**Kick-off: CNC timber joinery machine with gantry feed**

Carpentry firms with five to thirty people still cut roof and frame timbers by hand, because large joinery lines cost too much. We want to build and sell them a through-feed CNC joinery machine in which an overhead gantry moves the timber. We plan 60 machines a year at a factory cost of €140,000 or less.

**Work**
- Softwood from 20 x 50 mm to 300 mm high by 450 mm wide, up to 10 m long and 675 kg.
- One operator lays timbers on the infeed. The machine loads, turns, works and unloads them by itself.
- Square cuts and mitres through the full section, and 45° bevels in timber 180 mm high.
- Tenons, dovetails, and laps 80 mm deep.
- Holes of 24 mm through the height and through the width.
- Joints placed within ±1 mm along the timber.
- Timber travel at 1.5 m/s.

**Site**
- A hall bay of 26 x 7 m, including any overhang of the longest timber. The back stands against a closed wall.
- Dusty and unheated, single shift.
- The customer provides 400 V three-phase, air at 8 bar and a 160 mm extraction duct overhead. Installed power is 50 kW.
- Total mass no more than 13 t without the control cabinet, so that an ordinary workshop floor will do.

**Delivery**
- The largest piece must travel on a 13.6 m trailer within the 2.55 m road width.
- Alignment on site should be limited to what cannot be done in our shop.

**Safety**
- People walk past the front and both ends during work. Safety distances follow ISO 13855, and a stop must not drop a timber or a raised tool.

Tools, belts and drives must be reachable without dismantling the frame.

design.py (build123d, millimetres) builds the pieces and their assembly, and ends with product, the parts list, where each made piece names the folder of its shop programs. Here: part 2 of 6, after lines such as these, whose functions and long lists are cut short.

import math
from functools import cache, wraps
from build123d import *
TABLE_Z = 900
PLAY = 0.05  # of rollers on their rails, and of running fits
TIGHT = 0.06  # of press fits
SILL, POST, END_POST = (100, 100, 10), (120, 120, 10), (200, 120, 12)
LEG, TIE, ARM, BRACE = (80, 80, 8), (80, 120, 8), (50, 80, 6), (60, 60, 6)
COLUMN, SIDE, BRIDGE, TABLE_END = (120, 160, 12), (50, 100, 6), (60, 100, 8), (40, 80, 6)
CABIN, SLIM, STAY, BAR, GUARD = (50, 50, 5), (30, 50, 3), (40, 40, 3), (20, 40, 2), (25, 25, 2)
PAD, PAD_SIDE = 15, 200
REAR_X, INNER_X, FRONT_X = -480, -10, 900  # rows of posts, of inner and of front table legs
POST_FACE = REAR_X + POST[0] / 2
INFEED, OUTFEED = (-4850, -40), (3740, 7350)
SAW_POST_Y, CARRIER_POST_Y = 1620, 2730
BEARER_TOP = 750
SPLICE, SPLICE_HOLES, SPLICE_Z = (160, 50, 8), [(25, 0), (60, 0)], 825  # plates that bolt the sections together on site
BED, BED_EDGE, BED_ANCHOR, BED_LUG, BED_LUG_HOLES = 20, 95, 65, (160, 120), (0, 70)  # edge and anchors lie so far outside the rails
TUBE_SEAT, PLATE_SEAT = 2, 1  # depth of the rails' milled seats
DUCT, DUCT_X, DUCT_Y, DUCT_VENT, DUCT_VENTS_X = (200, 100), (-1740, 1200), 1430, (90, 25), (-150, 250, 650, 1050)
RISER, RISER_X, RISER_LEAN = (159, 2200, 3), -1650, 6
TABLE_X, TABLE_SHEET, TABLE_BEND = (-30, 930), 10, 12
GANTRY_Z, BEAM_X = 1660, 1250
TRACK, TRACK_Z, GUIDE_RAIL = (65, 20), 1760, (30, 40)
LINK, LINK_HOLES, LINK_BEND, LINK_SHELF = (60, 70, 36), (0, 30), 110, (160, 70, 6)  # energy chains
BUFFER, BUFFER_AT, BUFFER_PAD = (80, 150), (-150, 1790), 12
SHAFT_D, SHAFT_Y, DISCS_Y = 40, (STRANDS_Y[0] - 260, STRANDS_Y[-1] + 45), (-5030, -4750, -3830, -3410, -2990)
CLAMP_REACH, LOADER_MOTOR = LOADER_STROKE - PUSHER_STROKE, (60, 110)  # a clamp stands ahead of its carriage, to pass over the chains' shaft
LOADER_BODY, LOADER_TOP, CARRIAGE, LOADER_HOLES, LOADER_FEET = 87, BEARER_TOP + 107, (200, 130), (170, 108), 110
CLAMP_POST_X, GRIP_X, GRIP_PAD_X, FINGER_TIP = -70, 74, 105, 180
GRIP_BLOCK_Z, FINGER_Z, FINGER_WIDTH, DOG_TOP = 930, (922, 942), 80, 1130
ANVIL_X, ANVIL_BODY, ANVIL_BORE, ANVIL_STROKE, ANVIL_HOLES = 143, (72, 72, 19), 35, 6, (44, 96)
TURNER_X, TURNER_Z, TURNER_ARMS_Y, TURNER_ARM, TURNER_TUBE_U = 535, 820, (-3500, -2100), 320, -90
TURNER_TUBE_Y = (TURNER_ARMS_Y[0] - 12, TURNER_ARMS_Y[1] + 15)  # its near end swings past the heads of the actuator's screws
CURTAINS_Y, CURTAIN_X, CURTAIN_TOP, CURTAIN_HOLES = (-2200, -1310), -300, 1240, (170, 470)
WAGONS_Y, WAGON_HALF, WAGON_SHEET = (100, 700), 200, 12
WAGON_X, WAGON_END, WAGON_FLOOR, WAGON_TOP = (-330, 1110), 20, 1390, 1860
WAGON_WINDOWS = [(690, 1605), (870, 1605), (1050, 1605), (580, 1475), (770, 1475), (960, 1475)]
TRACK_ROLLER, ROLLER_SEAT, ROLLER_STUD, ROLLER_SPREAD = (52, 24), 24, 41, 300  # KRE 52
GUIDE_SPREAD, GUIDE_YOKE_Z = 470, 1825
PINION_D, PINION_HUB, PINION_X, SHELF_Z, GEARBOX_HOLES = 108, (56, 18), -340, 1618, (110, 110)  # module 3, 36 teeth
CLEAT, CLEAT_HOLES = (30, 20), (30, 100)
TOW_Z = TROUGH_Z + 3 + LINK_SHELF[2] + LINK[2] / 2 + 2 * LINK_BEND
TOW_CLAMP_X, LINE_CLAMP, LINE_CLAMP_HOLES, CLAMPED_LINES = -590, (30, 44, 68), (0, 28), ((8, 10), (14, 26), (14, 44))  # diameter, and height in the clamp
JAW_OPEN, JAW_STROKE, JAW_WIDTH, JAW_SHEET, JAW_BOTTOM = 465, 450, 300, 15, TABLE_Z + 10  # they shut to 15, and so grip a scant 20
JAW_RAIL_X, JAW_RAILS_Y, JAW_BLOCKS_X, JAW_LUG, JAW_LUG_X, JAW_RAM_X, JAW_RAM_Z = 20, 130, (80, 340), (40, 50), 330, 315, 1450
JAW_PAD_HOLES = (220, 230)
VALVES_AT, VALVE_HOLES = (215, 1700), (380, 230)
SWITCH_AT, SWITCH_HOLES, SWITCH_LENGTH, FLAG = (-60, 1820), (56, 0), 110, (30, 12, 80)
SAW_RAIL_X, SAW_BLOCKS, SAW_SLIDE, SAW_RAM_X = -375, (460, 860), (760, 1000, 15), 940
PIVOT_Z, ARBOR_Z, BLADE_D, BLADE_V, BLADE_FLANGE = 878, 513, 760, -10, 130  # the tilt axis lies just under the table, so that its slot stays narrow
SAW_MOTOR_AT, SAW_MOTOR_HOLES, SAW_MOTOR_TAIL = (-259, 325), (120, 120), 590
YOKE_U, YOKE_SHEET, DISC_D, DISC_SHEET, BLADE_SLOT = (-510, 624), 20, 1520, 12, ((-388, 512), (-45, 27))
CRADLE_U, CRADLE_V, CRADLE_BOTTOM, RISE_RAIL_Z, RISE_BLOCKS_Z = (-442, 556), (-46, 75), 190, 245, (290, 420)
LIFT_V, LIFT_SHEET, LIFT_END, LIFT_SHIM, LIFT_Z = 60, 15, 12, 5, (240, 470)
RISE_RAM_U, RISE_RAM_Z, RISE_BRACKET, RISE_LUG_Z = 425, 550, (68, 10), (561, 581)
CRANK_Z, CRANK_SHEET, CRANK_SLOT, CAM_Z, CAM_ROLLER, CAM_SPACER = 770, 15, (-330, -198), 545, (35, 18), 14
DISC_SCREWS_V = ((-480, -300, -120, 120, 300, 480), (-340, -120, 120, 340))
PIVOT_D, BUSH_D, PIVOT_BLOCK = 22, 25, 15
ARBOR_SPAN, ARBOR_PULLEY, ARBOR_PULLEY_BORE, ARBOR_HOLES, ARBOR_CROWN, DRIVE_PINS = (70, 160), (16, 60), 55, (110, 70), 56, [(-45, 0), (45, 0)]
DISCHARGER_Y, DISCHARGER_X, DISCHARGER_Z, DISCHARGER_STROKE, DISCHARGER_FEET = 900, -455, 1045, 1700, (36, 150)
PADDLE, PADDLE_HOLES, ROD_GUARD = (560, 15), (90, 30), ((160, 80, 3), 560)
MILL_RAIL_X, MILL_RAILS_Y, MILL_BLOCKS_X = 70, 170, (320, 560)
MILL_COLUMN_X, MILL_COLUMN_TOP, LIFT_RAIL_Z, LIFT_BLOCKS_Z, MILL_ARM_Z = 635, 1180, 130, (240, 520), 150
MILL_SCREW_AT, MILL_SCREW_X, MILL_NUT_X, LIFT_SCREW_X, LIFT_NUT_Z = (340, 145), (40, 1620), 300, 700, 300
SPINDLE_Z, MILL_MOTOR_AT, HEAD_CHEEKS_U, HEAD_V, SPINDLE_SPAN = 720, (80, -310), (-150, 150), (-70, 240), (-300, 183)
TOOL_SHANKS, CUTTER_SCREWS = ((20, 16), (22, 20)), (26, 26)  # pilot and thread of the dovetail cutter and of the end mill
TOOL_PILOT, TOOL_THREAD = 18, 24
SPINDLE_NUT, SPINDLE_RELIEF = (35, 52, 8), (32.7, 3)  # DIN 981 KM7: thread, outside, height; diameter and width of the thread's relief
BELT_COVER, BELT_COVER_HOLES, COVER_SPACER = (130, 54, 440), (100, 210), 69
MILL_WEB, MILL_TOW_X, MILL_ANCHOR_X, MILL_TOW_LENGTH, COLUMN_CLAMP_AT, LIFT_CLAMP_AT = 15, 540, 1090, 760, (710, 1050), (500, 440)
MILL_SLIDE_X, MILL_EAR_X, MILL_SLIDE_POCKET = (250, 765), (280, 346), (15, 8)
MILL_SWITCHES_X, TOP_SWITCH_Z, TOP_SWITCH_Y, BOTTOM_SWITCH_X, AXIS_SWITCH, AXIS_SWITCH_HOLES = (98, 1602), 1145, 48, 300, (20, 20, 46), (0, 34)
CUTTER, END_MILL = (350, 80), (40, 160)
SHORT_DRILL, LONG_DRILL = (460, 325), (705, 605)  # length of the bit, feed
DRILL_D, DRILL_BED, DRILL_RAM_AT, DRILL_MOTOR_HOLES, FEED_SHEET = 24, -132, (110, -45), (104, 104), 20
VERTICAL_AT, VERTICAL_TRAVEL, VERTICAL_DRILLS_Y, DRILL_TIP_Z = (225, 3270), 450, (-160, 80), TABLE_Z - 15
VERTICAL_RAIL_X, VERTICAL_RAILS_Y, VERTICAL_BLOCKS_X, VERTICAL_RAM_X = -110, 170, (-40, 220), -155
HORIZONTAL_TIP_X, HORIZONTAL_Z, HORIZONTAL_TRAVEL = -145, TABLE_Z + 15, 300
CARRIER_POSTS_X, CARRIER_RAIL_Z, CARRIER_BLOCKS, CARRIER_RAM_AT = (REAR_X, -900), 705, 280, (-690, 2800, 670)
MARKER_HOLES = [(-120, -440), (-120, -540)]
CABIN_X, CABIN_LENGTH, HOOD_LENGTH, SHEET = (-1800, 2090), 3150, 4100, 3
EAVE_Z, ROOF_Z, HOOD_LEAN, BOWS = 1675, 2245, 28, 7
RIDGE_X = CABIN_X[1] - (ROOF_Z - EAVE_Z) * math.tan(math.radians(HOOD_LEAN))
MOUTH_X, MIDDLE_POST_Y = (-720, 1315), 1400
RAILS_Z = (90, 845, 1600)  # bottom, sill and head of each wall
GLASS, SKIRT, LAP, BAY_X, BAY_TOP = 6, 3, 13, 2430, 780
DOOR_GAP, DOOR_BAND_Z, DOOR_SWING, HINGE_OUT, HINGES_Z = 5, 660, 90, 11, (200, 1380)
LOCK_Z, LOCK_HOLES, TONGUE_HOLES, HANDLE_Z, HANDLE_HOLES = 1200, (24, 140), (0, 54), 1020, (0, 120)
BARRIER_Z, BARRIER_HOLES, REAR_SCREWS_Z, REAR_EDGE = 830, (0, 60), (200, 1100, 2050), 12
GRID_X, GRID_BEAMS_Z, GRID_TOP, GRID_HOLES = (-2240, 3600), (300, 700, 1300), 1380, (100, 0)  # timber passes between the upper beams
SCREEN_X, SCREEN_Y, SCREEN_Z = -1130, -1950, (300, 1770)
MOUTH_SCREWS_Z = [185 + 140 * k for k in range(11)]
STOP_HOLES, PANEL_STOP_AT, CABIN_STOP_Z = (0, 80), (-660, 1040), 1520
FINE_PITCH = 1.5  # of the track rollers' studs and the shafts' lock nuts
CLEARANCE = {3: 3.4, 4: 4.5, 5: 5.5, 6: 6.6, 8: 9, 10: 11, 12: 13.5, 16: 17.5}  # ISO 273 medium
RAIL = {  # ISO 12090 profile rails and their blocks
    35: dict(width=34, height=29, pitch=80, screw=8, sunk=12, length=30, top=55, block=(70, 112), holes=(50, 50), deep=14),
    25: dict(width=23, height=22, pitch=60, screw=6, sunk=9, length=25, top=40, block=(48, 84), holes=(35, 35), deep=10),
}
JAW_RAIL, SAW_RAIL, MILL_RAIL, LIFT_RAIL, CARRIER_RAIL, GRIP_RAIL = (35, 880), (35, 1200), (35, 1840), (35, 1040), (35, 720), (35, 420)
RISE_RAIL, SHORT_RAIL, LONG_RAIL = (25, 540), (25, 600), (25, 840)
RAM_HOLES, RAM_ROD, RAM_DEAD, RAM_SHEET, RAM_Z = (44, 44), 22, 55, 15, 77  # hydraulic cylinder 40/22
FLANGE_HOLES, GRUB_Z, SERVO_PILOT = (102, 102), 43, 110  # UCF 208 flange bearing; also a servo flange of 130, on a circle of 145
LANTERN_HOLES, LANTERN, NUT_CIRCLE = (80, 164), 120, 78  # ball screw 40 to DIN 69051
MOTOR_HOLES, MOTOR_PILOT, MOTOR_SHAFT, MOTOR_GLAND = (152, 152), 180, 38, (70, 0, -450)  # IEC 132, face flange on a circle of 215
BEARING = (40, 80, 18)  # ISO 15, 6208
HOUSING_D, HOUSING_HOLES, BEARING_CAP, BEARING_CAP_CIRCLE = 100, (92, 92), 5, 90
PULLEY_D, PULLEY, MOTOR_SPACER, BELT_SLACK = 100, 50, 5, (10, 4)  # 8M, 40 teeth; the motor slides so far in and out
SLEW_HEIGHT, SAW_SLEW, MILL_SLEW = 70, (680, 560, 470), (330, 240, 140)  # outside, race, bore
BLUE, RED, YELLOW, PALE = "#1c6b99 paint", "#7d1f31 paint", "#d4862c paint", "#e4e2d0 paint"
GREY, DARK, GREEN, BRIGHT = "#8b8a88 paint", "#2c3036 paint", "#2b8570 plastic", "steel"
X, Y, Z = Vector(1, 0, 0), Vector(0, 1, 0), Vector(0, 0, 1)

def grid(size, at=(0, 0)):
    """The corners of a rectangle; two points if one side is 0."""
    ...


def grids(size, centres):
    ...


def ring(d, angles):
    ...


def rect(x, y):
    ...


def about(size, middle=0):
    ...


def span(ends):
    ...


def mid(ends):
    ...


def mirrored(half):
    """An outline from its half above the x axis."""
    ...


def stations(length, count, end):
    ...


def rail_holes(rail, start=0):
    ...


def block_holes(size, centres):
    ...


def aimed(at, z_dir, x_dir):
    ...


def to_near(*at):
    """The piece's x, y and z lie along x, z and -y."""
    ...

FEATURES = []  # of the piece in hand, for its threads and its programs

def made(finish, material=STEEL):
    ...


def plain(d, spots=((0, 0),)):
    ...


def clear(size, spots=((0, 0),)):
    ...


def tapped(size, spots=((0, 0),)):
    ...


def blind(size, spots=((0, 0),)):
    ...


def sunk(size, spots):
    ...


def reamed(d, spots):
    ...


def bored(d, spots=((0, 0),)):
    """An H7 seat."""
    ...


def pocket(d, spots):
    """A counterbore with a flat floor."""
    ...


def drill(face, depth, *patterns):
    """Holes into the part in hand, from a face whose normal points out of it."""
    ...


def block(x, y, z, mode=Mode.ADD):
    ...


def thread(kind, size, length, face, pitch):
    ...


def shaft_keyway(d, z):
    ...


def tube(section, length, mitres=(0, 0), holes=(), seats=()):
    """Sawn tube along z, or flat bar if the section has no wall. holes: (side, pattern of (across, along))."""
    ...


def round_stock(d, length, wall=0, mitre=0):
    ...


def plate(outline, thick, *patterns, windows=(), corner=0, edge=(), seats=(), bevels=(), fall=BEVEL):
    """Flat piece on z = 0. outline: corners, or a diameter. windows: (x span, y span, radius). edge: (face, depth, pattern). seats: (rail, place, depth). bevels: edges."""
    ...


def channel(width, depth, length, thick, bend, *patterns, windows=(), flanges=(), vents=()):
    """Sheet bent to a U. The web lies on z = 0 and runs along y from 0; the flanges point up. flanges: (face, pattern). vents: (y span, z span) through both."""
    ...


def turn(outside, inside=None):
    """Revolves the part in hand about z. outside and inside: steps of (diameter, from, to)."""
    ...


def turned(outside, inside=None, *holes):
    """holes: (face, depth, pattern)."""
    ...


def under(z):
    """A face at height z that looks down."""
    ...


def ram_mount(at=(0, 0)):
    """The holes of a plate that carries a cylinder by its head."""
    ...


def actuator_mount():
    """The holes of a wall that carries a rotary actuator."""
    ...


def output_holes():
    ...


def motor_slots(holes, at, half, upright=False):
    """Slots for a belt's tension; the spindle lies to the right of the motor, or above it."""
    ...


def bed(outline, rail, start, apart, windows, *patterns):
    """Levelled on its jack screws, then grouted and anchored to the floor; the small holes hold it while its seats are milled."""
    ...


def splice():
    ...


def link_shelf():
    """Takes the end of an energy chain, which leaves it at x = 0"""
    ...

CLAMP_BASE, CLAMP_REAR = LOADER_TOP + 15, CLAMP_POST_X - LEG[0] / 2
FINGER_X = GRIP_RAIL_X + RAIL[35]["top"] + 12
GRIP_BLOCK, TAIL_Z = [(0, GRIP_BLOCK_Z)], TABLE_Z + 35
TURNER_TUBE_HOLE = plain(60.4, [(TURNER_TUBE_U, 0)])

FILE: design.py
def carriage_foot(reach, *patterns):
    return plate(rect((CLAMP_REAR - reach, FINGER_TIP), about(CARRIAGE[1])), 15, clear(8, grid(LOADER_HOLES, (-reach, 0))), *patterns, corner=5)


@made(RED)
def make_clamp_foot():
    """The rod is screwed into it; four holes pass the barrel's screws and their key."""
    return carriage_foot(CLAMP_REACH, tapped(12, [(GRIP_X, 0)]), plain(15, grid(RAM_HOLES, (GRIP_X, 0))), tapped(6, grid(ANVIL_HOLES, (ANVIL_X, 0))))


@made(RED)
def make_clamp_post():
    return tube(LEG, GRIP_RAIL[1], holes=[(X, tapped(8, [(0, z) for z in rail_holes(GRIP_RAIL)]))])


@made(RED)
def make_clamp_tail():  # carries the hose
    return tube(STAY, 345)


@made(RED)
def make_finger_back():
    return plate(rect(about(FINGER_WIDTH), about(84, GRIP_BLOCK_Z)), 12, sunk(8, block_holes(35, GRIP_BLOCK)), corner=3)


@made(RED)
def make_finger():
    return plate(rect((FINGER_X, FINGER_TIP), about(FINGER_WIDTH)), span(FINGER_Z), *ram_mount((GRIP_X, 0)))


@made("black rubber", "rubber NR")
def make_finger_pad():
    return plate(rect((GRIP_PAD_X, FINGER_TIP), about(FINGER_WIDTH)), 12, corner=4)


@made(BLUE)
def make_pusher_foot():
    return carriage_foot(0)


@made(BLUE)
def make_pusher_dog():
    """Pushes the finished timber off the table, onto the storage arms."""
    return plate([(0, CLAMP_BASE), (FINGER_TIP, CLAMP_BASE), (FINGER_TIP, DOG_TOP), (FINGER_TIP - 70, DOG_TOP), (FINGER_TIP - 110, DOG_TOP - 110)], 20, corner=12)


def turner_wall(*patterns, notch=0, inset=25):
    """Stands on the bearers, and carries the table."""
    left, right = (x + way * inset - TURNER_X for x, way in zip(TABLE_X, (1, -1)))
    low, high = BEARER_TOP - TURNER_Z, TABLE_Z - TABLE_SHEET - TURNER_Z
    gap = [(-notch, low), (-notch, notch), (notch, notch), (notch, low)] if notch else []
    return plate([(left, low), *gap, (right, low), (right, high), (left, high)], 20, *patterns)


@made(BLUE)
def make_turner_drive_wall():
    return turner_wall(*actuator_mount())


@made(BLUE)
def make_turner_tail_wall():  # between the roller table's sides
    return turner_wall(*actuator_mount(), inset=SIDE[0])


@made(BLUE)
def make_turner_bearing_wall():
    """The journal rises into its notch."""
    return turner_wall(tapped(12, grid(FLANGE_HOLES)), notch=SHAFT_D / 2 + 3)


@made(RED, "structural steel S355")
def make_turner_tube():
    return round_stock(60, span(TURNER_TUBE_Y), 8)


@made(BRIGHT, "structural steel S355")
def make_turner_journal():
    return turned([(SHAFT_D - 0.02, 0, 105)])


def turner_arm(*patterns):
    """Lies flush in the table, and rises to roll the timber over its rear edge, toward the fence."""
    top = TABLE_Z - 3 - TURNER_Z
    return plate([(TURNER_ARM, top), (TURNER_ARM, 40), (60, -58), (-140, -58), (-140, 55), (-50, 55), (0, top)], 20, *patterns, corner=10)


@made(RED)
def make_turner_drive_arm():
    return turner_arm(TURNER_TUBE_HOLE, clear(12, output_holes()))


@made(RED)
def make_turner_idle_arm():
    return turner_arm(TURNER_TUBE_HOLE, plain(SHAFT_D + 0.3))


@made(BLUE)
def make_curtain_bracket():
    return tube(BRACE, INNER_X - LEG[0] / 2 - CURTAIN_X + BRACE[0] / 2)


@made(BLUE)
def make_curtain_post():
    return tube(BRACE, CURTAIN_TOP - BEARER_TOP + 10, holes=[(X, tapped(6, [(0, z) for z in CURTAIN_HOLES]))])


# ---------------------------------------------------------------- wagons: drawn in the machine's x and z

FLOOR_TOP, FLOOR_REAR = WAGON_FLOOR + 20, -240
JAW_TOP = WAGON_FLOOR + PLATE_SEAT - RAIL[35]["top"] - 20
JAW_RAILS = [aimed((JAW_RAIL_X, y, PLATE_SEAT), -Z, X) for y in about(2 * JAW_RAILS_Y)]
ROLLER_REACH = (TRACK[1] + TRACK_ROLLER[0]) / 2 + PLAY
WAGON_ROLLERS = grid((ROLLER_SPREAD, 2 * ROLLER_REACH), (0, TRACK_Z))
GUIDE_ROLLERS = grid((GUIDE_RAIL[0] + TRACK_ROLLER[0] + 2 * PLAY, GUIDE_SPREAD), (REAR_X, 0))
WAGON_BACK, WAGON_INSIDE = WAGON_X[0] - WAGON_END, WAGON_HALF - WAGON_SHEET
SHELF_SPOTS = [(WAGON_X[0] + x - PINION_X, y) for x in CLEAT_HOLES for y in about(2 * WAGON_INSIDE - CLEAT[0])]
JAW_BLOCKS = [(x, y) for x in JAW_BLOCKS_X for y in about(2 * JAW_RAILS_Y)]
JAW_PAD_SPOTS = grid(JAW_PAD_HOLES, (0, JAW_BOTTOM + 155))


@made(RED)
def make_wagon_side():
    rear, front = WAGON_X
    outline = [(rear, 1560), (FLOOR_REAR, 1560), (FLOOR_REAR, FLOOR_TOP), (front, FLOOR_TOP), (front, 1800), (500, 1800), (440, WAGON_TOP), (rear, WAGON_TOP)]
    return plate(outline, WAGON_SHEET, plain(90, WAGON_WINDOWS), plain(40, [(-60, 1825)]), tapped(8, grid(VALVE_HOLES, VALVES_AT)), tapped(10, [BUFFER_AT]))


@made(RED)
def make_wagon_floor():
    tooling = grid((JAW_RAIL[1] - 200, JAW_RAILS_Y), (JAW_RAIL_X + JAW_RAIL[1] / 2, 0))
    slot = (JAW_RAM_X + 22, JAW_OPEN + JAW_LUG_X + JAW_LUG[0] + 10), about(JAW_LUG[1] + 10), 4
    return plate(rect((FLOOR_REAR, WAGON_X[1] + WAGON_END), about(2 * WAGON_HALF)), 20, plain(8, tooling), windows=[slot], seats=[(JAW_RAIL, place, PLATE_SEAT) for place in JAW_RAILS])


@made(RED)
def make_wagon_rear_end():
    low = SHELF_Z + 17
    outline = [(-WAGON_HALF, low), (-70, low), (-70, low + 73), (70, low + 73), (70, low), (WAGON_HALF, low), (WAGON_HALF, WAGON_TOP), (-WAGON_HALF, WAGON_TOP)]
    return plate(outline, WAGON_END, reamed(ROLLER_SEAT, WAGON_ROLLERS), tapped(5, grid(SWITCH_HOLES, SWITCH_AT)))


@made(RED)
def make_wagon_front_end():
    return plate(rect(about(2 * WAGON_HALF), (FLOOR_TOP, 1835)), WAGON_END, reamed(ROLLER_SEAT, WAGON_ROLLERS), plain(180, [(0, 1560)]))


@made(RED)
def make_guide_yoke():
    """Reaches over the guide beam, round the limit switch; in the machine's x and y."""
    rear, side = REAR_X - 70, GUIDE_SPREAD / 2 + 30
    return plate(mirrored([(rear, side), (WAGON_BACK - 50, side), (WAGON_BACK, WAGON_HALF), (WAGON_BACK, 140), (REAR_X, 140)]), WAGON_END, reamed(ROLLER_SEAT, GUIDE_ROLLERS))


@made(RED)
def make_shelf_cleat():
    return tube(CLEAT, sum(CLEAT_HOLES), holes=[(Y, tapped(10, [(0, z) for z in CLEAT_HOLES]))])


@made(RED)
def make_drive_shelf():
    """About the pinion; its wide holes let the mesh be set by 1.7 each way."""
    return plate(rect((-72, 140), about(2 * WAGON_INSIDE - 1)), 15, plain(112.4), clear(8, grid(GEARBOX_HOLES)), clear(12, SHELF_SPOTS))


@made(RED)
def make_wagon_bulkhead():
    return plate(rect(about(2 * WAGON_INSIDE), (FLOOR_TOP - JAW_RAM_Z, 45)), RAM_SHEET, *ram_mount())


@made(RED)
def make_short_rib():
    return tube((25, 12), 280)


@made(RED)
def make_long_rib():
    return tube((25, 12), 1140)


@made(RED)
def make_tow_arm():  # takes the cables over the trough
    front, (low, high) = WAGON_X[0] + 40, about(52, TOW_Z)
    outline = [(WAGON_BACK, WAGON_TOP), (front, WAGON_TOP), (front, high), (-740, high), (-740, low), (WAGON_BACK, low)]
    return plate(outline, WAGON_SHEET, tapped(6, grid(LINE_CLAMP_HOLES, (TOW_CLAMP_X, TOW_Z))), corner=4)


@made(RED)
def make_tow_shelf():
    return link_shelf()


@made(RED)
def make_fixed_jaw():
    return plate(rect(about(JAW_WIDTH), (JAW_BOTTOM, WAGON_FLOOR)), JAW_SHEET, tapped(8, JAW_PAD_SPOTS))


@made(RED)
def make_fixed_jaw_rib():
    back = -2 * JAW_SHEET
    return plate([(back, JAW_BOTTOM), (back, WAGON_FLOOR), (FLOOR_REAR, WAGON_FLOOR), (-130, 1280), (-110, JAW_BOTTOM)], JAW_SHEET)


@made(RED)
def make_moving_jaw():
    return plate(rect(about(JAW_WIDTH), (JAW_BOTTOM, JAW_TOP)), JAW_SHEET, tapped(8, JAW_PAD_SPOTS))


@made(RED)
def make_moving_jaw_rib():
    back = 2 * JAW_SHEET
    return plate([(back, JAW_BOTTOM), (130, JAW_BOTTOM), (190, 1200), (380, JAW_TOP - 20), (380, JAW_TOP), (back, JAW_TOP)], JAW_SHEET)


@made(RED)
def make_jaw_slide():
    return plate(rect((JAW_SHEET, 400), about(350)), 20, clear(8, block_holes(35, JAW_BLOCKS)), corner=5)


@made(RED)
def make_jaw_lug():
    rod = JAW_RAM_Z - JAW_TOP - 20
    return tube(JAW_LUG, rod + 28, holes=[(-X, tapped(12, [(0, rod)]))])


@made("#b58a6a plastic", "bakelite")
def make_jaw_pad():  # phenolic laminate, which grips wood; its bevels let the open jaws run along a timber
    return plate(rect(about(JAW_WIDTH), (JAW_BOTTOM, JAW_BOTTOM + 310)), JAW_SHEET, sunk(8, JAW_PAD_SPOTS), corner=8, bevels=[Rot(0, 0, a) * Pos(JAW_WIDTH / 2, way * JAW_BOTTOM) for a, way in ((0, 1), (180, -1))])


# ---------------------------------------------------------------- saw

BLOCK_TOP = PAD + RAIL[35]["top"]
SAW_SLEW_Z = BLOCK_TOP + SAW_SLIDE[2]
YOKE_Z = SAW_SLEW_Z + SLEW_HEIGHT
YOKE_FLOOR, DISC_Z = YOKE_Z + YOKE_SHEET, TABLE_Z - 2 - DISC_SHEET
LIFT_U = (CRADLE_U[0] - PLATE_SEAT + RAIL[25]["top"] + LIFT_SHIM, CRADLE_U[1] + PLATE_SEAT - RAIL[25]["top"])
BEARING_CAP_HOLES = ring(BEARING_CAP_CIRCLE, range(0, 360, 60))
RISE_BLOCKS = [(0, z) for z in RISE_BLOCKS_Z]


def slew_holes(slew):
    """Bolt circles of the fixed and of the turning ring; none lies under the tilted blade's rim."""
    return ring(mid(slew[:2]), [22.5 + 45 * k for k in range(8)]), ring(mid(slew[1:]), (20, 50, 130, 160, 200, 230, 310, 340))


@made(BLUE)
def make_saw_bed():
    window = (POST_FACE + 120, SAW_RAM_X - 70), about(SAW_BLOCKS[1] - 100), 40
    return bed(rect((POST_FACE, SAW_RAM_X + 50), about(SAW_BLOCKS[1] + 2 * BED_EDGE)), SAW_RAIL, SAW_RAIL_X, SAW_BLOCKS[1], [window])


@made(BLUE)
def make_ram_bracket():
    return plate(rect(about(100), (BED - RAM_Z, 38)), RAM_SHEET, *ram_mount())


@made(BLUE)
def make_ram_lug():
    return plate(rect(about(80), about(50)), RAM_SHEET, tapped(12, [(0, 0)]), corner=4)


@made(BLUE)
def make_saw_slide():
    holes = clear(8, block_holes(35, grid(SAW_BLOCKS))), clear(12, slew_holes(SAW_SLEW)[0]), plain(SAW_SLEW[2])
    return plate(rect(about(SAW_SLIDE[0]), about(SAW_SLIDE[1])), SAW_SLIDE[2], *holes, corner=30)


@made(BLUE)
def make_yoke_base():
    with BuildPart() as part:
        with BuildSketch():
            Polygon(*mirrored([(YOKE_U[1] + YOKE_SHEET + 20, 210), (250, 330), (YOKE_U[0] - YOKE_SHEET - 10, 330), (YOKE_U[0] - 160, 200)]), align=None)
            Circle(SAW_SLEW[2] / 2, mode=Mode.SUBTRACT)
            RectangleRounded(250, 530, 40, mode=Mode.SUBTRACT)  # the blade's rim swings through here
            with Locations((mid(YOKE_U) - 50, 0)):  # way for the cable and hoses
                SlotOverall(span(YOKE_U) + 100, 44, mode=Mode.SUBTRACT)
        extrude(amount=YOKE_SHEET, dir=Z)
        FEATURES.append(dict(kind="flat", thick=YOKE_SHEET))
        drill(Pos(0, 0, YOKE_SHEET), YOKE_SHEET, clear(12, slew_holes(SAW_SLEW)[1]))
    return part.part


def eared(side):
    """An outline from its right side, with the ear that holds a pivot pin flush in the table; about the actuator's axis."""
    half = [*side, (30, DISC_Z - CRANK_Z), (14, DISC_Z + DISC_SHEET - CRANK_Z)]
    return [*half, *((-v, z) for v, z in reversed(half))]


PIVOT_SEAT = reamed(BUSH_D, [(0, PIVOT_Z - CRANK_Z)])


def yoke_wall(foot, screws_v, *patterns, windows=()):
    """Widens at the top, to carry the table out to its rim."""
    top, half = DISC_Z - CRANK_Z, screws_v[-1] + 40
    edge = [(aimed((0, top, YOKE_SHEET / 2), Y, X), 24, blind(10, [(v, 0) for v in screws_v]))]
    return plate(eared([(foot, YOKE_FLOOR - CRANK_Z), (foot, top - 220), (half, top - 50), (half, top)]), YOKE_SHEET, PIVOT_SEAT, *patterns, windows=windows, edge=edge)


@made(BLUE)
def make_yoke_drive_wall():
    return yoke_wall(300, DISC_SCREWS_V[0], *actuator_mount(), windows=[(about(220), (-500, -160), 40)])


@made(BLUE)
def make_yoke_pivot_wall():
    return yoke_wall(200, DISC_SCREWS_V[1], windows=[(about(220), (-500, -60), 40)])


@made(BLUE)
def make_pivot_block():
    """Doubles a wall at its pin."""
    return plate(eared([(30, 70)]), PIVOT_BLOCK, PIVOT_SEAT)


@made(BRIGHT, "alloy steel 42CrMo4")
def make_tilt_crank():
    """84 degrees of the actuator tilt the cradle 65, by the roller in its milled slot."""
    end, width = CRANK_SLOT[0] - 22, CAM_ROLLER[0] + PLAY
    outline = [(-42, end), (42, end), (56, -20), (56, 24), (24, 56), (-24, 56), (-56, 24), (-56, -20)]
    return plate(outline, CRANK_SHEET, clear(12, output_holes()), plain(8, [(0, -170), (0, -90), (-28, end + 12), (28, end + 12)]), windows=[(about(width), CRANK_SLOT, 10)], corner=8)


@made(BRIGHT, "steel C45")
def make_cam_spacer():
    return turned([(30, 0, CAM_SPACER)], [(16.2, 0, CAM_SPACER)])


@made(BLUE)
def make_yoke_rib():
    return plate([(0, 0), (0, 520), (-20, 520), (-135, 20), (-135, 0)], 15)


DISC_SCREWS = [(u + way * YOKE_SHEET / 2, v) for u, way, row in zip(YOKE_U, (-1, 1), DISC_SCREWS_V) for v in row]


@made(BRIGHT)
def make_saw_table():
    """Turns with the blade; closed but for the blade's slot, the two pivots, which fill their windows, and four threads for lifting eyes."""
    pivots = (YOKE_U[0] - YOKE_SHEET - 4, CRADLE_U[0] + 4), (CRADLE_U[1] - 4, YOKE_U[1] + YOKE_SHEET + 4)
    return plate(DISC_D, DISC_SHEET, sunk(10, DISC_SCREWS), tapped(12, grid((600, 800))), windows=[(*BLADE_SLOT, 6), *((u, about(76), 3) for u in pivots)])


def cradle_cheek(inward, *patterns):
    """Tapers to its eye, so as to stay under the table at full tilt."""
    near, far = CRADLE_V
    eye = [(v, PIVOT_Z + z) for v, z in ((19, -28), (19, 8), (8, 19), (-8, 19), (-19, 8), (-19, -28))]
    outline = [(near, CRADLE_BOTTOM), (far, CRADLE_BOTTOM), (far, PIVOT_Z - 180), *eye, (near, PIVOT_Z - 90)]
    seat = RISE_RAIL, aimed((0, RISE_RAIL_Z, 10 + inward * (10 - PLATE_SEAT)), Z * inward, Y), PLATE_SEAT
    return plate(outline, 20, reamed(BUSH_D, [(0, PIVOT_Z)]), plain(8, [(55, 300), (55, 680), (-32, 300), (-32, 760)]), *patterns, seats=[seat])


@made(BLUE)
def make_cradle_drive_cheek():
    return cradle_cheek(1, tapped(16, [(0, CAM_Z)]))


@made(BLUE)
def make_cradle_pivot_cheek():
    return cradle_cheek(-1)


@made(BLUE)
def make_cradle_tie():
    return tube((40, 40, 4), span(CRADLE_U))


@made(BLUE)
def make_rise_stay():
    """Carries the cylinder's bracket past the lift's end; the hose goes through its hole."""
    start, top = RISE_RAM_U - RISE_BRACKET[0] / 2, RISE_RAM_Z + RISE_BRACKET[1] + 10
    outline = [(start, top), (start, top - 90), (CRADLE_U[1], top - 190), (CRADLE_U[1], top)]
    return plate(outline, -CRADLE_V[0] - RISE_BRACKET[0] / 2, plain(28, [(RISE_RAM_U, RISE_RAM_Z - 32)]))


@made(BLUE)
def make_rise_bracket():
    return plate(rect(about(RISE_BRACKET[0]), about(RISE_BRACKET[0])), RISE_BRACKET[1], *ram_mount())


@made("bronze", "phosphor bronze")
def make_pivot_bush():  # its bore is drawn as it stands once pressed in and reamed through
    return turned([(BUSH_D + TIGHT, 0, 20), (34, 20, 26)], [(PIVOT_D + 0.03, 0, 26)])


@made(BRIGHT, "alloy steel 42CrMo4")
def make_pivot_pin():
    """Pressed in until its shoulder leaves the bush 0.1, whatever the welded lengths; its thread is for drawing it."""
    end = YOKE_U[1] + YOKE_SHEET - CRADLE_U[1]
    return turned([(PIVOT_D - 0.02, 0, 26.1), (BUSH_D + 0.03, 26.1, end)], None, (Pos(0, 0, end), 16, blind(10)))


@made(BLUE)
def make_saw_lift():
    (left, right), (low, high), crown = (LIFT_U[0] + LIFT_END, LIFT_U[1] - LIFT_END), LIFT_Z, ARBOR_Z + ARBOR_CROWN
    outline = [(left, low), (right, low), (right, high), (90, crown), (-90, crown), (left, high)]
    holes = bored(HOUSING_D, [(0, ARBOR_Z)]), tapped(10, grid(ARBOR_HOLES, (0, ARBOR_Z))), plain(70, [SAW_MOTOR_AT])
    return plate(outline, LIFT_SHEET, *holes, windows=motor_slots(SAW_MOTOR_HOLES, SAW_MOTOR_AT, 6))


@made(BLUE)
def make_belt_guard():
    """A sloping roof that sheds what falls through the slot."""
    return tube((5, PULLEY), 340)


@made(BLUE)
def make_motor_spacer():
    """Takes the motor's pilot, so that the motor can slide in its slots."""
    return plate(250, MOTOR_SPACER, plain(MOTOR_PILOT + 0.6), clear(12, grid(MOTOR_HOLES)))


@made(BLUE)
def make_lift_end():
    return plate(rect((-28, LIFT_V + LIFT_SHEET), LIFT_Z), LIFT_END, clear(6, block_holes(25, RISE_BLOCKS)))


@made(BRIGHT)
def make_lift_shim():
    """Ground at fitting to the gap that the welded lift and cradle leave."""
    return plate(rect(about(56), LIFT_Z), LIFT_SHIM, clear(6, block_holes(25, RISE_BLOCKS)), corner=3)


@made(BLUE, "structural steel S355")
def make_rise_lug():
    """Stands on the lift's end and hooks over the rod; at full rise its top lies in the blade's slot."""
    (low, high), tip, throat, back = RISE_LUG_Z, RISE_RAM_U - 16, RISE_RAM_U + 38, LIFT_U[1] - LIFT_END
    outline = [(tip, high), (tip, low), (throat, low), (throat, 380), (back, 330), (back, high)]
    return plate(outline, 20, edge=[(to_near(RISE_RAM_U, low, 10), high - low, tapped(12))])


def spindle_housing(ends, flange, holes, play=PLAY):
    """Seats H7 for two 6208 bearings, in the part in hand: a cap holds the one by the tool, and the other floats."""
    (z0, z1), seat, width = ends, BEARING[1] + 0.01, BEARING[2]
    outside = [(HOUSING_D - play, z0, flange[0]), (150, *flange), (HOUSING_D - play, flange[1], z1)]
    turn(outside, [(seat, z0, z0 + width), (72, z0 + width, z1 - width - 1), (seat, z1 - width - 1, z1)])
    drill(Pos(0, 0, flange[1]), span(flange), clear(10, grid(holes)))
    drill(under(z0), 10, blind(4, BEARING_CAP_HOLES))


@made(BRIGHT)
def make_bearing_cap():
    return plate(HOUSING_D - 1, BEARING_CAP, plain(72), clear(4, BEARING_CAP_HOLES))


def bearing_spacer(ends):
    length = span(ends) - 2 * BEARING[2]
    return turned([(50, 0, length)], [(BEARING[0] + 0.5, 0, length)])


def spindle(ends, tool_seats, *tail):
    """Tool seats, collar and two k5 bearing seats with a relief between them, in the part in hand."""
    (z0, z1), (d, _, width) = ends, BEARING
    turn([*tool_seats, (62, tool_seats[-1][2], z0), (d + 0.01, z0, z0 + width), (d - 0.2, z0 + width, z1 - width), (d + 0.01, z1 - width, z1 - 1), *tail])


ARBOR_FLANGE = (ARBOR_SPAN[0] + LIFT_SHEET, ARBOR_SPAN[0] + LIFT_SHEET + 15)


@made(BRIGHT, "steel C45")
def make_arbor_housing():
    with BuildPart() as part:
        spindle_housing(ARBOR_SPAN, ARBOR_FLANGE, ARBOR_HOLES, play=0.2)  # its flange sets it square
        block(about(150), (ARBOR_CROWN, 75), ARBOR_FLANGE, Mode.SUBTRACT)  # clears the table
    return part.part


@made(BRIGHT, "steel C45")
def make_arbor_spacer():
    return bearing_spacer(ARBOR_SPAN)


@made(BRIGHT, "alloy steel 42CrMo4")
def make_saw_arbor():
    with BuildPart() as part:
        spindle(ARBOR_SPAN, [(50 - 0.03, -10, 2.5), (50 + TIGHT, 2.5, ARBOR_PULLEY[0]), (ARBOR_PULLEY_BORE - 0.02, *ARBOR_PULLEY)])
        drill(under(-10), 32, blind(16))
        drill(Pos(0, 0, ARBOR_SPAN[1] - 1), 30, blind(12))
        shaft_keyway(ARBOR_PULLEY_BORE, about(36, mid(ARBOR_PULLEY)))
    return part.part


@made(BRIGHT, "steel C45")
def make_inner_flange():
    back = ARBOR_PULLEY[0]
    return turned([(BLADE_FLANGE, 2, back)], [(50, 2, back)], (Pos(0, 0, back), back - 2, reamed(10 - TIGHT / 2, DRIVE_PINS)))


@made(BRIGHT, "steel C45")
def make_outer_flange():
    return turned([(BLADE_FLANGE, -22, -2)], [(CLEARANCE[16], -22, -12), (50.2, -12, -2)], (Pos(0, 0, -2), 20, plain(10.5, DRIVE_PINS)))


@made(BRIGHT, "steel C45")
def make_pulley_washer():
    return turned([(50, 0, 8)], [(CLEARANCE[12], 0, 8)])


@made(BLUE)
def make_discharger_beam():
    return tube(LEG, SAW_POST_Y - POST[1] / 2 - INFEED[1], holes=[(Y, tapped(8, grid(DISCHARGER_FEET, (0, DISCHARGER_Y - INFEED[1]))))])


@made(GREEN, "HDPE")
def make_paddle():
    """Sweeps both sides of the blade's slot, and waits behind the blade's reach."""
    return plate(rect(about(PADDLE[0]), (TABLE_Z + 4 - DISCHARGER_Z - 30, 30)), PADDLE[1], sunk(8, grid(PADDLE_HOLES)), corner=8)


# ---------------------------------------------------------------- mill

MILL_SLIDE_TOP = BLOCK_TOP + 20
MILL_BLOCKS = [(x, y) for x in MILL_BLOCKS_X for y in about(2 * MILL_RAILS_Y)]
LIFT_BLOCKS = [(y, z) for y in about(2 * MILL_RAILS_Y) for z in LIFT_BLOCKS_Z]
LIFT_FACE = MILL_COLUMN_X - RAIL[35]["top"] - 20
MILL_ARM, MILL_ARM_HALF, MILL_RIB_Y = (-190, LIFT_FACE), 245, 229
HEAD_Z = MILL_ARM_Z + 20 + SLEW_HEIGHT
HEAD_FLOOR, HEAD_HALF = HEAD_Z + 20 - SPINDLE_Z, 160
COLUMN_X, MILL_WEB_Y = about(COLUMN[0], MILL_COLUMN_X - TUBE_SEAT + COLUMN[0] / 2), MILL_RAILS_Y + COLUMN[1] / 2

MILL_TOW_Y = -MILL_WEB_Y - MILL_WEB - LINK_SHELF[1] / 2
BELT_LINE = Rot(0, 0, math.degrees(math.atan2(-MILL_MOTOR_AT[0], MILL_MOTOR_AT[1])))  # its y runs from the spindle to the motor
BELT_COVER_SPOTS = [tuple((BELT_LINE * Pos(0, y)).position)[:2] for y in BELT_COVER_HOLES]
SCREW_WALL_TOP, SCREW_COVER_HOLES = 102, grid((30, span(MILL_SCREW_X) + 20), (0, span(MILL_SCREW_X) / 2 + 20))
NUT_HOLES = ring(NUT_CIRCLE, range(45, 360, 90))


def nut_seat(at=(0, 0)):
    return plain(63.4, [at]), tapped(8, [(at[0] + u, at[1] + v) for u, v in NUT_HOLES])


@made(BLUE)
def make_mill_bed():
    front, side, ear = MILL_RAIL_X + MILL_RAIL[1] + 30, MILL_RAILS_Y + BED_EDGE, MILL_SCREW_AT[0] + 70
    ears = [p for x in (MILL_SCREW_X[1] - 20, MILL_SCREW_X[0] + 30) for p in ((x + 70, side), (x + 70, ear), (x - 70, ear), (x - 70, side))]
    windows = [(x, about(2 * MILL_RAILS_Y - 100), 30) for x in ((POST_FACE + 120, 680), (780, front - 80))]
    switches = tapped(5, grids(AXIS_SWITCH_HOLES, [(x, MILL_SCREW_AT[0]) for x in MILL_SWITCHES_X]))
    return bed([(POST_FACE, -side), (front, -side), (front, side), *ears, (POST_FACE, side)], MILL_RAIL, MILL_RAIL_X, 2 * MILL_RAILS_Y, windows, switches)


def screw_wall(*patterns):
    cover = aimed((0, SCREW_WALL_TOP, 10), Y, X), 16, blind(5, grid((30, 0)))
    return plate(rect(about(130), (BED - MILL_SCREW_AT[1], SCREW_WALL_TOP)), 20, *patterns, edge=[cover])


@made(BLUE)
def make_screw_drive_wall():
    return screw_wall(plain(98), tapped(12, grid(LANTERN_HOLES)))


@made(BLUE)
def make_screw_end_wall():
    return screw_wall(plain(46), tapped(12, grid(FLANGE_HOLES)))


@made(BLUE)
def make_screw_cover():  # keeps chips off the traverse screw
    return channel(142, 40, span(MILL_SCREW_X) + 40, 2, 2, clear(5, SCREW_COVER_HOLES))


@made(BLUE)
def make_mill_slide():
    """Past the limit switches, its ear stops on the screw's drive wall, and the lift lands flat over its sunk screws. The holes of 8 hold it for milling."""
    (rear, front), ear, side = MILL_SLIDE_X, MILL_SCREW_AT[0] + 58, MILL_WEB_Y + MILL_WEB + 3
    outline = [(rear, -side), (front, -side), (front, side), (MILL_EAR_X[1], side), (MILL_EAR_X[1], ear), (MILL_EAR_X[0], ear), (rear, side)]
    screws, (d, deep) = block_holes(35, MILL_BLOCKS), MILL_SLIDE_POCKET
    switch, tooling = tapped(5, grid(AXIS_SWITCH_HOLES, (BOTTOM_SWITCH_X, 0))), plain(8, grid((300, 2 * MILL_RAILS_Y), (MILL_BLOCKS_X[1], 0)))
    return plate(outline, 20, clear(8, screws), switch, tooling, edge=[(Pos(0, 0, 20), deep, pocket(d, screws))])


@made(BLUE)
def make_traverse_nut_wall():
    return plate(rect(about(110), (MILL_SLIDE_TOP - MILL_SCREW_AT[1], 55)), 20, *nut_seat())


@made(BLUE)
def make_mill_column():
    """Drilled alike for either side; the holes of 8 hold it while its seat is milled."""
    tooling = [(side, plain(8, [(40 * side.X, z) for z in (60, 360, 660, 960)])) for side in (X, -X)]
    switch = -X, tapped(5, grid(AXIS_SWITCH_HOLES, (-TOP_SWITCH_Y, TOP_SWITCH_Z - MILL_SLIDE_TOP)))
    clamp = -Y, tapped(6, grid(LINE_CLAMP_HOLES[::-1], (COLUMN_CLAMP_AT[0] - mid(COLUMN_X), COLUMN_CLAMP_AT[1] - MILL_SLIDE_TOP)))
    seat = LIFT_RAIL, aimed((TUBE_SEAT - COLUMN[0] / 2, 0, LIFT_RAIL_Z - MILL_SLIDE_TOP), -X, Z)
    return tube(COLUMN, MILL_COLUMN_TOP - MILL_SLIDE_TOP, holes=[switch, clamp, *tooling], seats=[seat])


@made(BLUE)
def make_column_web():
    """Takes the column's moment forward to the guide blocks."""
    return plate([(255, 0), (COLUMN_X[1], 0), (COLUMN_X[1], 420), (COLUMN_X[0], 420), (255, 30)], MILL_WEB)


@made(BLUE)
def make_column_back():
    return plate(rect(about(2 * MILL_RAILS_Y + 60), (0, 900)), 10, windows=[(about(160), z, 40) for z in ((100, 400), (500, 800))])


@made(BLUE)
def make_column_cap():
    """About the lift's ball screw."""
    x = (COLUMN_X[0] - LIFT_SCREW_X, COLUMN_X[1] - LIFT_SCREW_X + 12)
    return plate(rect(x, about(2 * MILL_RAILS_Y + COLUMN[1] + 20)), 20, plain(98), tapped(12, grid(LANTERN_HOLES)))


@made(BLUE)
def make_mill_lift():
    return plate(rect(about(2 * MILL_ARM_HALF), (MILL_ARM_Z - ARM[0], LIFT_BLOCKS_Z[1] + 60)), 20, clear(8, block_holes(35, LIFT_BLOCKS)), corner=5)


@made(BLUE)
def make_lift_nut_shelf():
    return plate(rect((LIFT_FACE + 20 - LIFT_SCREW_X, 52), about(130)), 20, *nut_seat())


@made(BLUE)
def make_mill_arm():
    return plate(rect(MILL_ARM, about(2 * MILL_ARM_HALF)), 20, plain(MILL_SLEW[2]), clear(12, slew_holes(MILL_SLEW)[0]))


@made(BLUE)
def make_mill_arm_tube():
    return tube((ARM[1], ARM[0], ARM[2]), span(MILL_ARM))


@made(BLUE)
def make_mill_arm_rib():
    clamp = LIFT_CLAMP_AT[0] - LIFT_FACE, LIFT_CLAMP_AT[1] - MILL_ARM_Z - 20
    return plate([(0, 0), (0, 380), (-20, 380), (-250, 20), (-250, 0)], 15, tapped(6, grid(LINE_CLAMP_HOLES[::-1], clamp)))


@made(BLUE)
def make_head_base():
    return plate(rect((HEAD_CHEEKS_U[0] - 10, HEAD_CHEEKS_U[1] + 30), about(2 * HEAD_HALF + 20)), 20, plain(MILL_SLEW[2]), clear(12, slew_holes(MILL_SLEW)[1]), corner=10)


def head_cheek(*patterns, windows=()):
    """About the spindle. The motor sits to one side, and on the other the cutter stands 100 proud, for side laps. Two tooling holes hold it while the seat is bored."""
    flat, far = HEAD_V
    outline = [(flat, HEAD_FLOOR), (HEAD_HALF, HEAD_FLOOR), (far, HEAD_FLOOR + 80), (far, -210), (78, 40), (40, 78), (-40, 78), (flat, 48)]
    return plate(outline, 20, bored(HOUSING_D), plain(8, grid((140, 0), (25, -100))), *patterns, windows=windows)


@made(BLUE)
def make_head_cutter_cheek():
    return head_cheek(tapped(10, grid(HOUSING_HOLES)), plain(272, [(MILL_MOTOR_AT[0], MILL_MOTOR_AT[1] + 3)]))


@made(BLUE)
def make_head_motor_cheek():
    return head_cheek(plain(70, [MILL_MOTOR_AT]), tapped(6, BELT_COVER_SPOTS), windows=motor_slots(MOTOR_HOLES, MILL_MOTOR_AT, 7.5, upright=True))


@made(BLUE)
def make_head_side():
    return plate(rect((HEAD_CHEEKS_U[0] + 20, HEAD_CHEEKS_U[1]), (HEAD_FLOOR, -70)), 10, windows=[((-70, 90), (-380, -240), 30)])


@made(BLUE)
def make_head_back():
    return plate(rect((HEAD_CHEEKS_U[0] + 20, HEAD_CHEEKS_U[1]), (HEAD_FLOOR + 90, -220)), 10)


@made(BLUE)
def make_belt_cover():
    """The end mill's shank passes its large hole."""
    return channel(*BELT_COVER, SHEET, SHEET, plain(62, [(0, 62)]), clear(6, [(0, 62 + y) for y in BELT_COVER_HOLES]))


@made(BLUE)
def make_belt_cover_cap():
    return plate(rect(about(BELT_COVER[0]), (0, BELT_COVER[1])), SHEET, corner=6)


@made(BLUE)
def make_cover_spacer():
    return round_stock(14, COVER_SPACER, 3)


@made(BRIGHT, "steel C45")
def make_spindle_housing():
    with BuildPart() as part:
        spindle_housing(SPINDLE_SPAN, (HEAD_CHEEKS_U[0] - 15, HEAD_CHEEKS_U[0]), HOUSING_HOLES)
    return part.part


CUTTER_U = SPINDLE_SPAN[0] - 20 - CUTTER[1]
SPINDLE_NUT_U = SPINDLE_SPAN[1] + PULLEY
SPINDLE_ENDS = (CUTTER_U + 1, SPINDLE_NUT_U + SPINDLE_NUT[2] + 2)


@made(BRIGHT, "alloy steel 42CrMo4")
def make_mill_spindle():
    """A pilot bore, ground with the bearing seats, centres the tool in each end. Both tools cut right-handed, and the spindle reverses between them, so that the cut tightens their threads."""
    size, (neck, width), start = SPINDLE_NUT[0], SPINDLE_RELIEF, SPINDLE_NUT_U - 1
    with BuildPart() as part:
        tail = (MOTOR_SHAFT - 0.02, SPINDLE_SPAN[1] - 1, start - width), (neck, start - width, start), (size, start, SPINDLE_ENDS[1])
        spindle(SPINDLE_SPAN, [(50 - 0.02, SPINDLE_ENDS[0], CUTTER_U + CUTTER[1])], *tail)
        thread("stud", size, SPINDLE_ENDS[1] - start, Pos(0, 0, start), FINE_PITCH)
        for face, (pilot, size) in zip((under(SPINDLE_ENDS[0]), Pos(0, 0, SPINDLE_ENDS[1])), TOOL_SHANKS):
            drill(face, TOOL_PILOT + 2, ("pilot", pilot, [(0, 0)]))
            drill(face * Pos(0, 0, -TOOL_PILOT - 2), TOOL_THREAD + 4, blind(size))
        drill(under(SPINDLE_ENDS[0]), 16, blind(6, grid(CUTTER_SCREWS)))
        shaft_keyway(MOTOR_SHAFT, about(36, SPINDLE_SPAN[1] + PULLEY / 2))
        shaft_keyway(50, about(56, CUTTER_U + CUTTER[1] / 2))
    return part.part


@made(BRIGHT, "steel C45")
def make_spindle_spacer():
    return bearing_spacer(SPINDLE_SPAN)


@made(BRIGHT, "steel C45")
def make_cutter_washer():
    """Holds the cutter head by four screws of its own."""
    return turned([(80, 0, 12)], [(TOOL_SHANKS[0][0] + 0.4, 0, 12)], (Pos(0, 0, 12), 12, sunk(6, grid(CUTTER_SCREWS))))


# ---------------------------------------------------------------- drills
# In a unit z is the feed, 0 at the withdrawn tip; the bed lies toward -y, the cylinder toward +x.

FEED_SLIDE, CARRIER_FACE = DRILL_BED + RAIL[25]["top"], CARRIER_POST_Y + POST[1] / 2 - TUBE_SEAT
VERTICAL_BLOCKS = [(x, y) for x in VERTICAL_BLOCKS_X for y in about(2 * VERTICAL_RAILS_Y)]
CARRIER_BLOCK_SPOTS = [(across, x - HORIZONTAL_TIP_X) for x in CARRIER_POSTS_X for across in about(CARRIER_BLOCKS)]


def drill_levels(unit):
    """z of the motor plate's front, of the cylinder's head, of the lug's front and of the rail's start."""
    length, feed = unit
    motor, head = -(length + 35), -(25 + feed + RAM_DEAD)
    return motor, head, head - 30 - feed, motor - 250


def feed_blocks(unit):
    return [(0, drill_levels(unit)[0] - back) for back in (70, 200)]


def feed_slide(unit):
    motor, _, lug, _ = drill_levels(unit)
    return plate(rect(about(100), (lug, motor)), 12, clear(6, block_holes(25, feed_blocks(unit))))


def feed_rail_holes(unit, rail):
    return tapped(6, [(0, z) for z in rail_holes(rail, drill_levels(unit)[3])])


@made(BLUE)
def make_drill_bed():
    front, apart = VERTICAL_RAIL_X + JAW_RAIL[1] + 30, 2 * VERTICAL_RAILS_Y
    return bed(rect((POST_FACE, front), about(apart + 2 * BED_EDGE)), JAW_RAIL, VERTICAL_RAIL_X, apart, [((-90, front - 80), about(apart - 100), 30)])


@made(BLUE)
def make_vertical_carrier():
    return plate(rect((-110, 300), about(480)), 20, clear(8, block_holes(35, VERTICAL_BLOCKS)), corner=10)


@made(BLUE)
def make_vertical_feed_bed():
    return plate(rect((-50, 150), (MILL_SLIDE_TOP - DRILL_TIP_Z, -20)), 15, feed_rail_holes(SHORT_DRILL, SHORT_RAIL))


@made(BLUE)
def make_feed_bed_rib():
    return plate([(0, 0), (145, 0), (145, 20), (20, 600), (0, 600)], 12)


@made(BLUE)
def make_horizontal_carrier():
    outline = [(-50, -20), (-50, -200), (-200, -270), (-200, -1015), (200, -1015), (200, -270), (150, -200), (150, -20)]
    return plate(outline, 15, feed_rail_holes(LONG_DRILL, LONG_RAIL), clear(8, block_holes(35, CARRIER_BLOCK_SPOTS)), tapped(6, MARKER_HOLES))


@made(BLUE)
def make_carrier_lug():
    return plate(rect(about(80), (-25, CARRIER_FACE + RAIL[35]["top"] - CARRIER_RAM_AT[1])), RAM_SHEET, tapped(12))


@made(BLUE)
def make_carrier_ram_shelf():
    x = [end - CARRIER_RAM_AT[0] for end in (CARRIER_POSTS_X[1] + POST[0] / 2, CARRIER_POSTS_X[0] - POST[0] / 2)]
    return plate(rect(x, (-110, 38)), RAM_SHEET, *ram_mount())


@made(BLUE)
def make_drill_nose():
    return plate(rect(about(80), (DRILL_BED - 15, 36)), 15, bored(35), corner=4)


@made(BLUE)
def make_feed_ram_bracket():
    return plate(rect(about(68), (DRILL_BED - DRILL_RAM_AT[1], 36)), FEED_SHEET, *ram_mount())


@made(GREY)
def make_short_feed_slide():
    return feed_slide(SHORT_DRILL)


@made(GREY)
def make_long_feed_slide():
    return feed_slide(LONG_DRILL)


@made(GREY)
def make_drill_motor_plate():
    """Its wide holes give the motor 1.5 each way: it is screwed tight at full feed, centred by the bit in its bush."""
    return plate([(-67, FEED_SLIDE + 12), (67, FEED_SLIDE + 12), (67, 67), (25, 67), (25, 0), (-25, 0), (-25, 67), (-67, 67)], 15, plain(73), plain(11, grid(DRILL_MOTOR_HOLES)))


@made(GREY)
def make_feed_lug():
    return plate(rect((-50, DRILL_RAM_AT[0] + 24), (FEED_SLIDE, DRILL_RAM_AT[1] + 24)), FEED_SHEET, tapped(12, [DRILL_RAM_AT]))


# ---------------------------------------------------------------- cabin

TUBE = CABIN[0]
END_WALL = (MOUTH_X[1], CABIN_X[1] - TUBE)
SIDE_BAYS = ((TUBE, MIDDLE_POST_Y - TUBE / 2), (MIDDLE_POST_Y + 1.5 * TUBE, CABIN_LENGTH - TUBE))
DOOR_Y = (SIDE_BAYS[1][0] + DOOR_GAP, SIDE_BAYS[1][1] - DOOR_GAP)
DOOR_RAIL, DOOR_RAILS_Z = span(DOOR_Y) - 2 * TUBE, (*RAILS_Z[:2], RAILS_Z[2] - DOOR_GAP)
DOOR_Z = (DOOR_RAILS_Z[0] - TUBE / 2, DOOR_RAILS_Z[2] + TUBE / 2)
HINGE_AT = (CABIN_X[1] + HINGE_OUT, DOOR_Y[1] + DOOR_GAP / 2)
BOWS_Y = stations(HOOD_LENGTH, BOWS, TUBE / 2)
REAR_SHEET = BOWS_Y[2] - BOWS_Y[0]
REAR_SPOTS = [(y, z) for y in (REAR_EDGE, REAR_SHEET - REAR_EDGE) for z in REAR_SCREWS_Z]
LEAN = math.radians(HOOD_LEAN)
RAFTER_CUT = TUBE / math.cos(LEAN)
GABLE_Z = EAVE_Z + SLIM[0]


def rafter_back(z):
    """x of the rafters' inner face."""
    return CABIN_X[1] - RAFTER_CUT - (z - EAVE_Z) * math.tan(LEAN)


ROOF_SPLICES_X = ((CABIN_X[0] + SPLICE[0] / 2, 1), (RIDGE_X - 5 - SPLICE[0] / 2, -1))  # and the way to their holes
ROOF_X = (CABIN_X[0], RIDGE_X)
ROOF_SCREWS = stations(span(ROOF_X), 3, 250)
RISER_ROOF_Y = DUCT_Y + (ROOF_Z - PAD - SHEET - DUCT[1]) * math.tan(math.radians(RISER_LEAN))
GRID_SILL_X = (GRID_X[0] - 70, GRID_X[1] + 70)


def glazing_holes(length):
    return stations(length, 3, 60)


def glazing_spots(length, *levels):
    return [(x, z) for x in glazing_holes(length) for z in levels]


def wall_rail(length):
    return tube(CABIN, length, holes=[(-X, tapped(5, [(0, z) for z in glazing_holes(length)]))])


def window(length, rails=RAILS_Z):
    """Its wide holes let it grow with the heat."""
    return plate(rect((2, length - 2), (rails[1] - LAP, rails[2] + LAP)), GLASS, plain(8, glazing_spots(length, *rails[1:])), corner=8)


def skirt(length):
    return plate(rect((2, length - 2), (15, RAILS_Z[0] + LAP)), SKIRT, plain(8, glazing_spots(length, RAILS_Z[0])), corner=8)


def lower_panel(length, top=RAILS_Z[1] - LAP - 1):
    return plate(rect((-20, length + 20), (RAILS_Z[0] + LAP + 1, top)), SHEET)


@made(RED)
def make_front_post():
    return tube(CABIN, EAVE_Z - TUBE)


@made(RED)
def make_switch_post():
    """A front post with holes for a stop button."""
    return tube(CABIN, EAVE_Z - TUBE, holes=[(Y, tapped(5, grid(STOP_HOLES, (0, CABIN_STOP_Z))))])


@made(RED)
def make_lock_post():
    return tube(CABIN, EAVE_Z - TUBE, holes=[(-X, tapped(5, grid(LOCK_HOLES, (0, LOCK_Z))))])


@made(RED)
def make_mouth_post():
    return tube((80, *CABIN[1:]), GANTRY_Z, holes=[(Y, tapped(5, grid(BARRIER_HOLES, (0, BARRIER_Z))))])


@made(RED)
def make_rear_post():
    return tube(CABIN, ROOF_Z - 2 * TUBE, holes=[(-X, tapped(5, [(y, z) for y in about(2 * REAR_EDGE) for z in REAR_SCREWS_Z]))])


@made(RED)
def make_screen_post():
    return tube(CABIN, SCREEN_Z[1], holes=[(-Y, tapped(5, [(0, z) for z in MOUTH_SCREWS_Z]))])


@made(RED)
def make_eave_rail():
    return tube(CABIN, HOOD_LENGTH)


@made(RED)
def make_end_rail():
    return wall_rail(span(END_WALL))


@made(RED)
def make_short_side_rail():
    return wall_rail(span(SIDE_BAYS[0]))


@made(RED)
def make_door_rail():
    return wall_rail(DOOR_RAIL)


@made(RED)
def make_hinge_stile():
    return tube(CABIN, span(DOOR_Z))


@made(RED)
def make_lock_stile():
    holes = (-X, tapped(5, grid(TONGUE_HOLES, (0, LOCK_Z - DOOR_Z[0])))), (X, tapped(5, grid(HANDLE_HOLES, (0, HANDLE_Z - DOOR_Z[0]))))
    return tube(CABIN, span(DOOR_Z), holes=holes)


@made(RED)
def make_door_stop():
    return tube((6, TUBE), 70)


@made(RED)
def make_door_check():
    """About the hinges' axis; the open door meets its tongue"""
    near = DOOR_GAP / 2
    return plate([(-HINGE_OUT, near), (14, near), (14, -HINGE_OUT), (50, -HINGE_OUT), (50, 10), (-HINGE_OUT, near + TUBE)], 12, corner=3)


@made(RED)
def make_gable_rail():
    return tube(CABIN, span(END_WALL))


@made(RED)
def make_gable_sill():
    return tube(SLIM, rafter_back(EAVE_Z + SLIM[0] / 2) - MOUTH_X[1] - TUBE, (0, -HOOD_LEAN))


@made(RED)
def make_gable_post():
    return tube(CABIN, ROOF_Z - TUBE - EAVE_Z)


@made(RED)
def make_rafter():
    return tube(CABIN, (ROOF_Z - EAVE_Z) / math.cos(LEAN), (-HOOD_LEAN, -HOOD_LEAN))


@made(RED)
def make_roof_beam():
    ends = tapped(8, [(0, x + way * u - CABIN_X[0]) for x, way in ROOF_SPLICES_X for u, _ in SPLICE_HOLES])
    sheets = tapped(5, [(y, x) for y in about(2 * REAR_EDGE) for x in ROOF_SCREWS])
    return tube(CABIN, rafter_back(ROOF_Z - TUBE / 2) - CABIN_X[0], (0, -HOOD_LEAN), [(Y, ends), (-Y, ends), (X, sheets)])


@made(RED)
def make_cabin_splice():
    return splice()


@made(YELLOW)
def make_gable():  # on the infeed side; the other gable is open
    low, high, left = GABLE_Z - 15, ROOF_Z - TUBE - 1, MOUTH_X[1] + TUBE - 15
    return plate([(left, low), (rafter_back(low) + 15, low), (rafter_back(high) + 15, high), (left, high)], SHEET)


@made(PALE)
def make_hood():
    return plate(rect((0, HOOD_LENGTH), (0, (ROOF_Z - EAVE_Z) / math.cos(LEAN))), SHEET)


ROOF_SPOTS = [(x - span(ROOF_X) / 2, y) for x in ROOF_SCREWS for y in about(REAR_SHEET - 2 * REAR_EDGE)]


def roof_sheet(eave, *patterns):
    """About the middle of its bay; it comes off to let a crane in."""
    return plate(rect(about(span(ROOF_X)), (-REAR_SHEET / 2 - eave, REAR_SHEET / 2)), SHEET, plain(7, ROOF_SPOTS), *patterns)


@made(PALE)
def make_roof_sheet():
    return roof_sheet(TUBE / 2)


@made(PALE)
def make_middle_roof_sheet():
    return roof_sheet(0, plain(RISER[0] + 30, [(RISER_X - mid(ROOF_X), RISER_ROOF_Y - BOWS_Y[3])]))


def rear_sheet(*windows):
    """Comes off for work on the discharger, the drills and the station box."""
    return plate(rect((1, REAR_SHEET - 1), (RAILS_Z[0], ROOF_Z - TUBE)), SHEET, plain(7, REAR_SPOTS), windows=windows, corner=5)


@made(YELLOW)
def make_rear_sheet():
    return rear_sheet()


@made(YELLOW)
def make_discharger_sheet():
    width, height, wall = ROD_GUARD[0]
    return rear_sheet((about(width - 4 * wall, BOWS_Y[2] - DISCHARGER_Y), about(height - 4 * wall, DISCHARGER_Z + 30), wall))
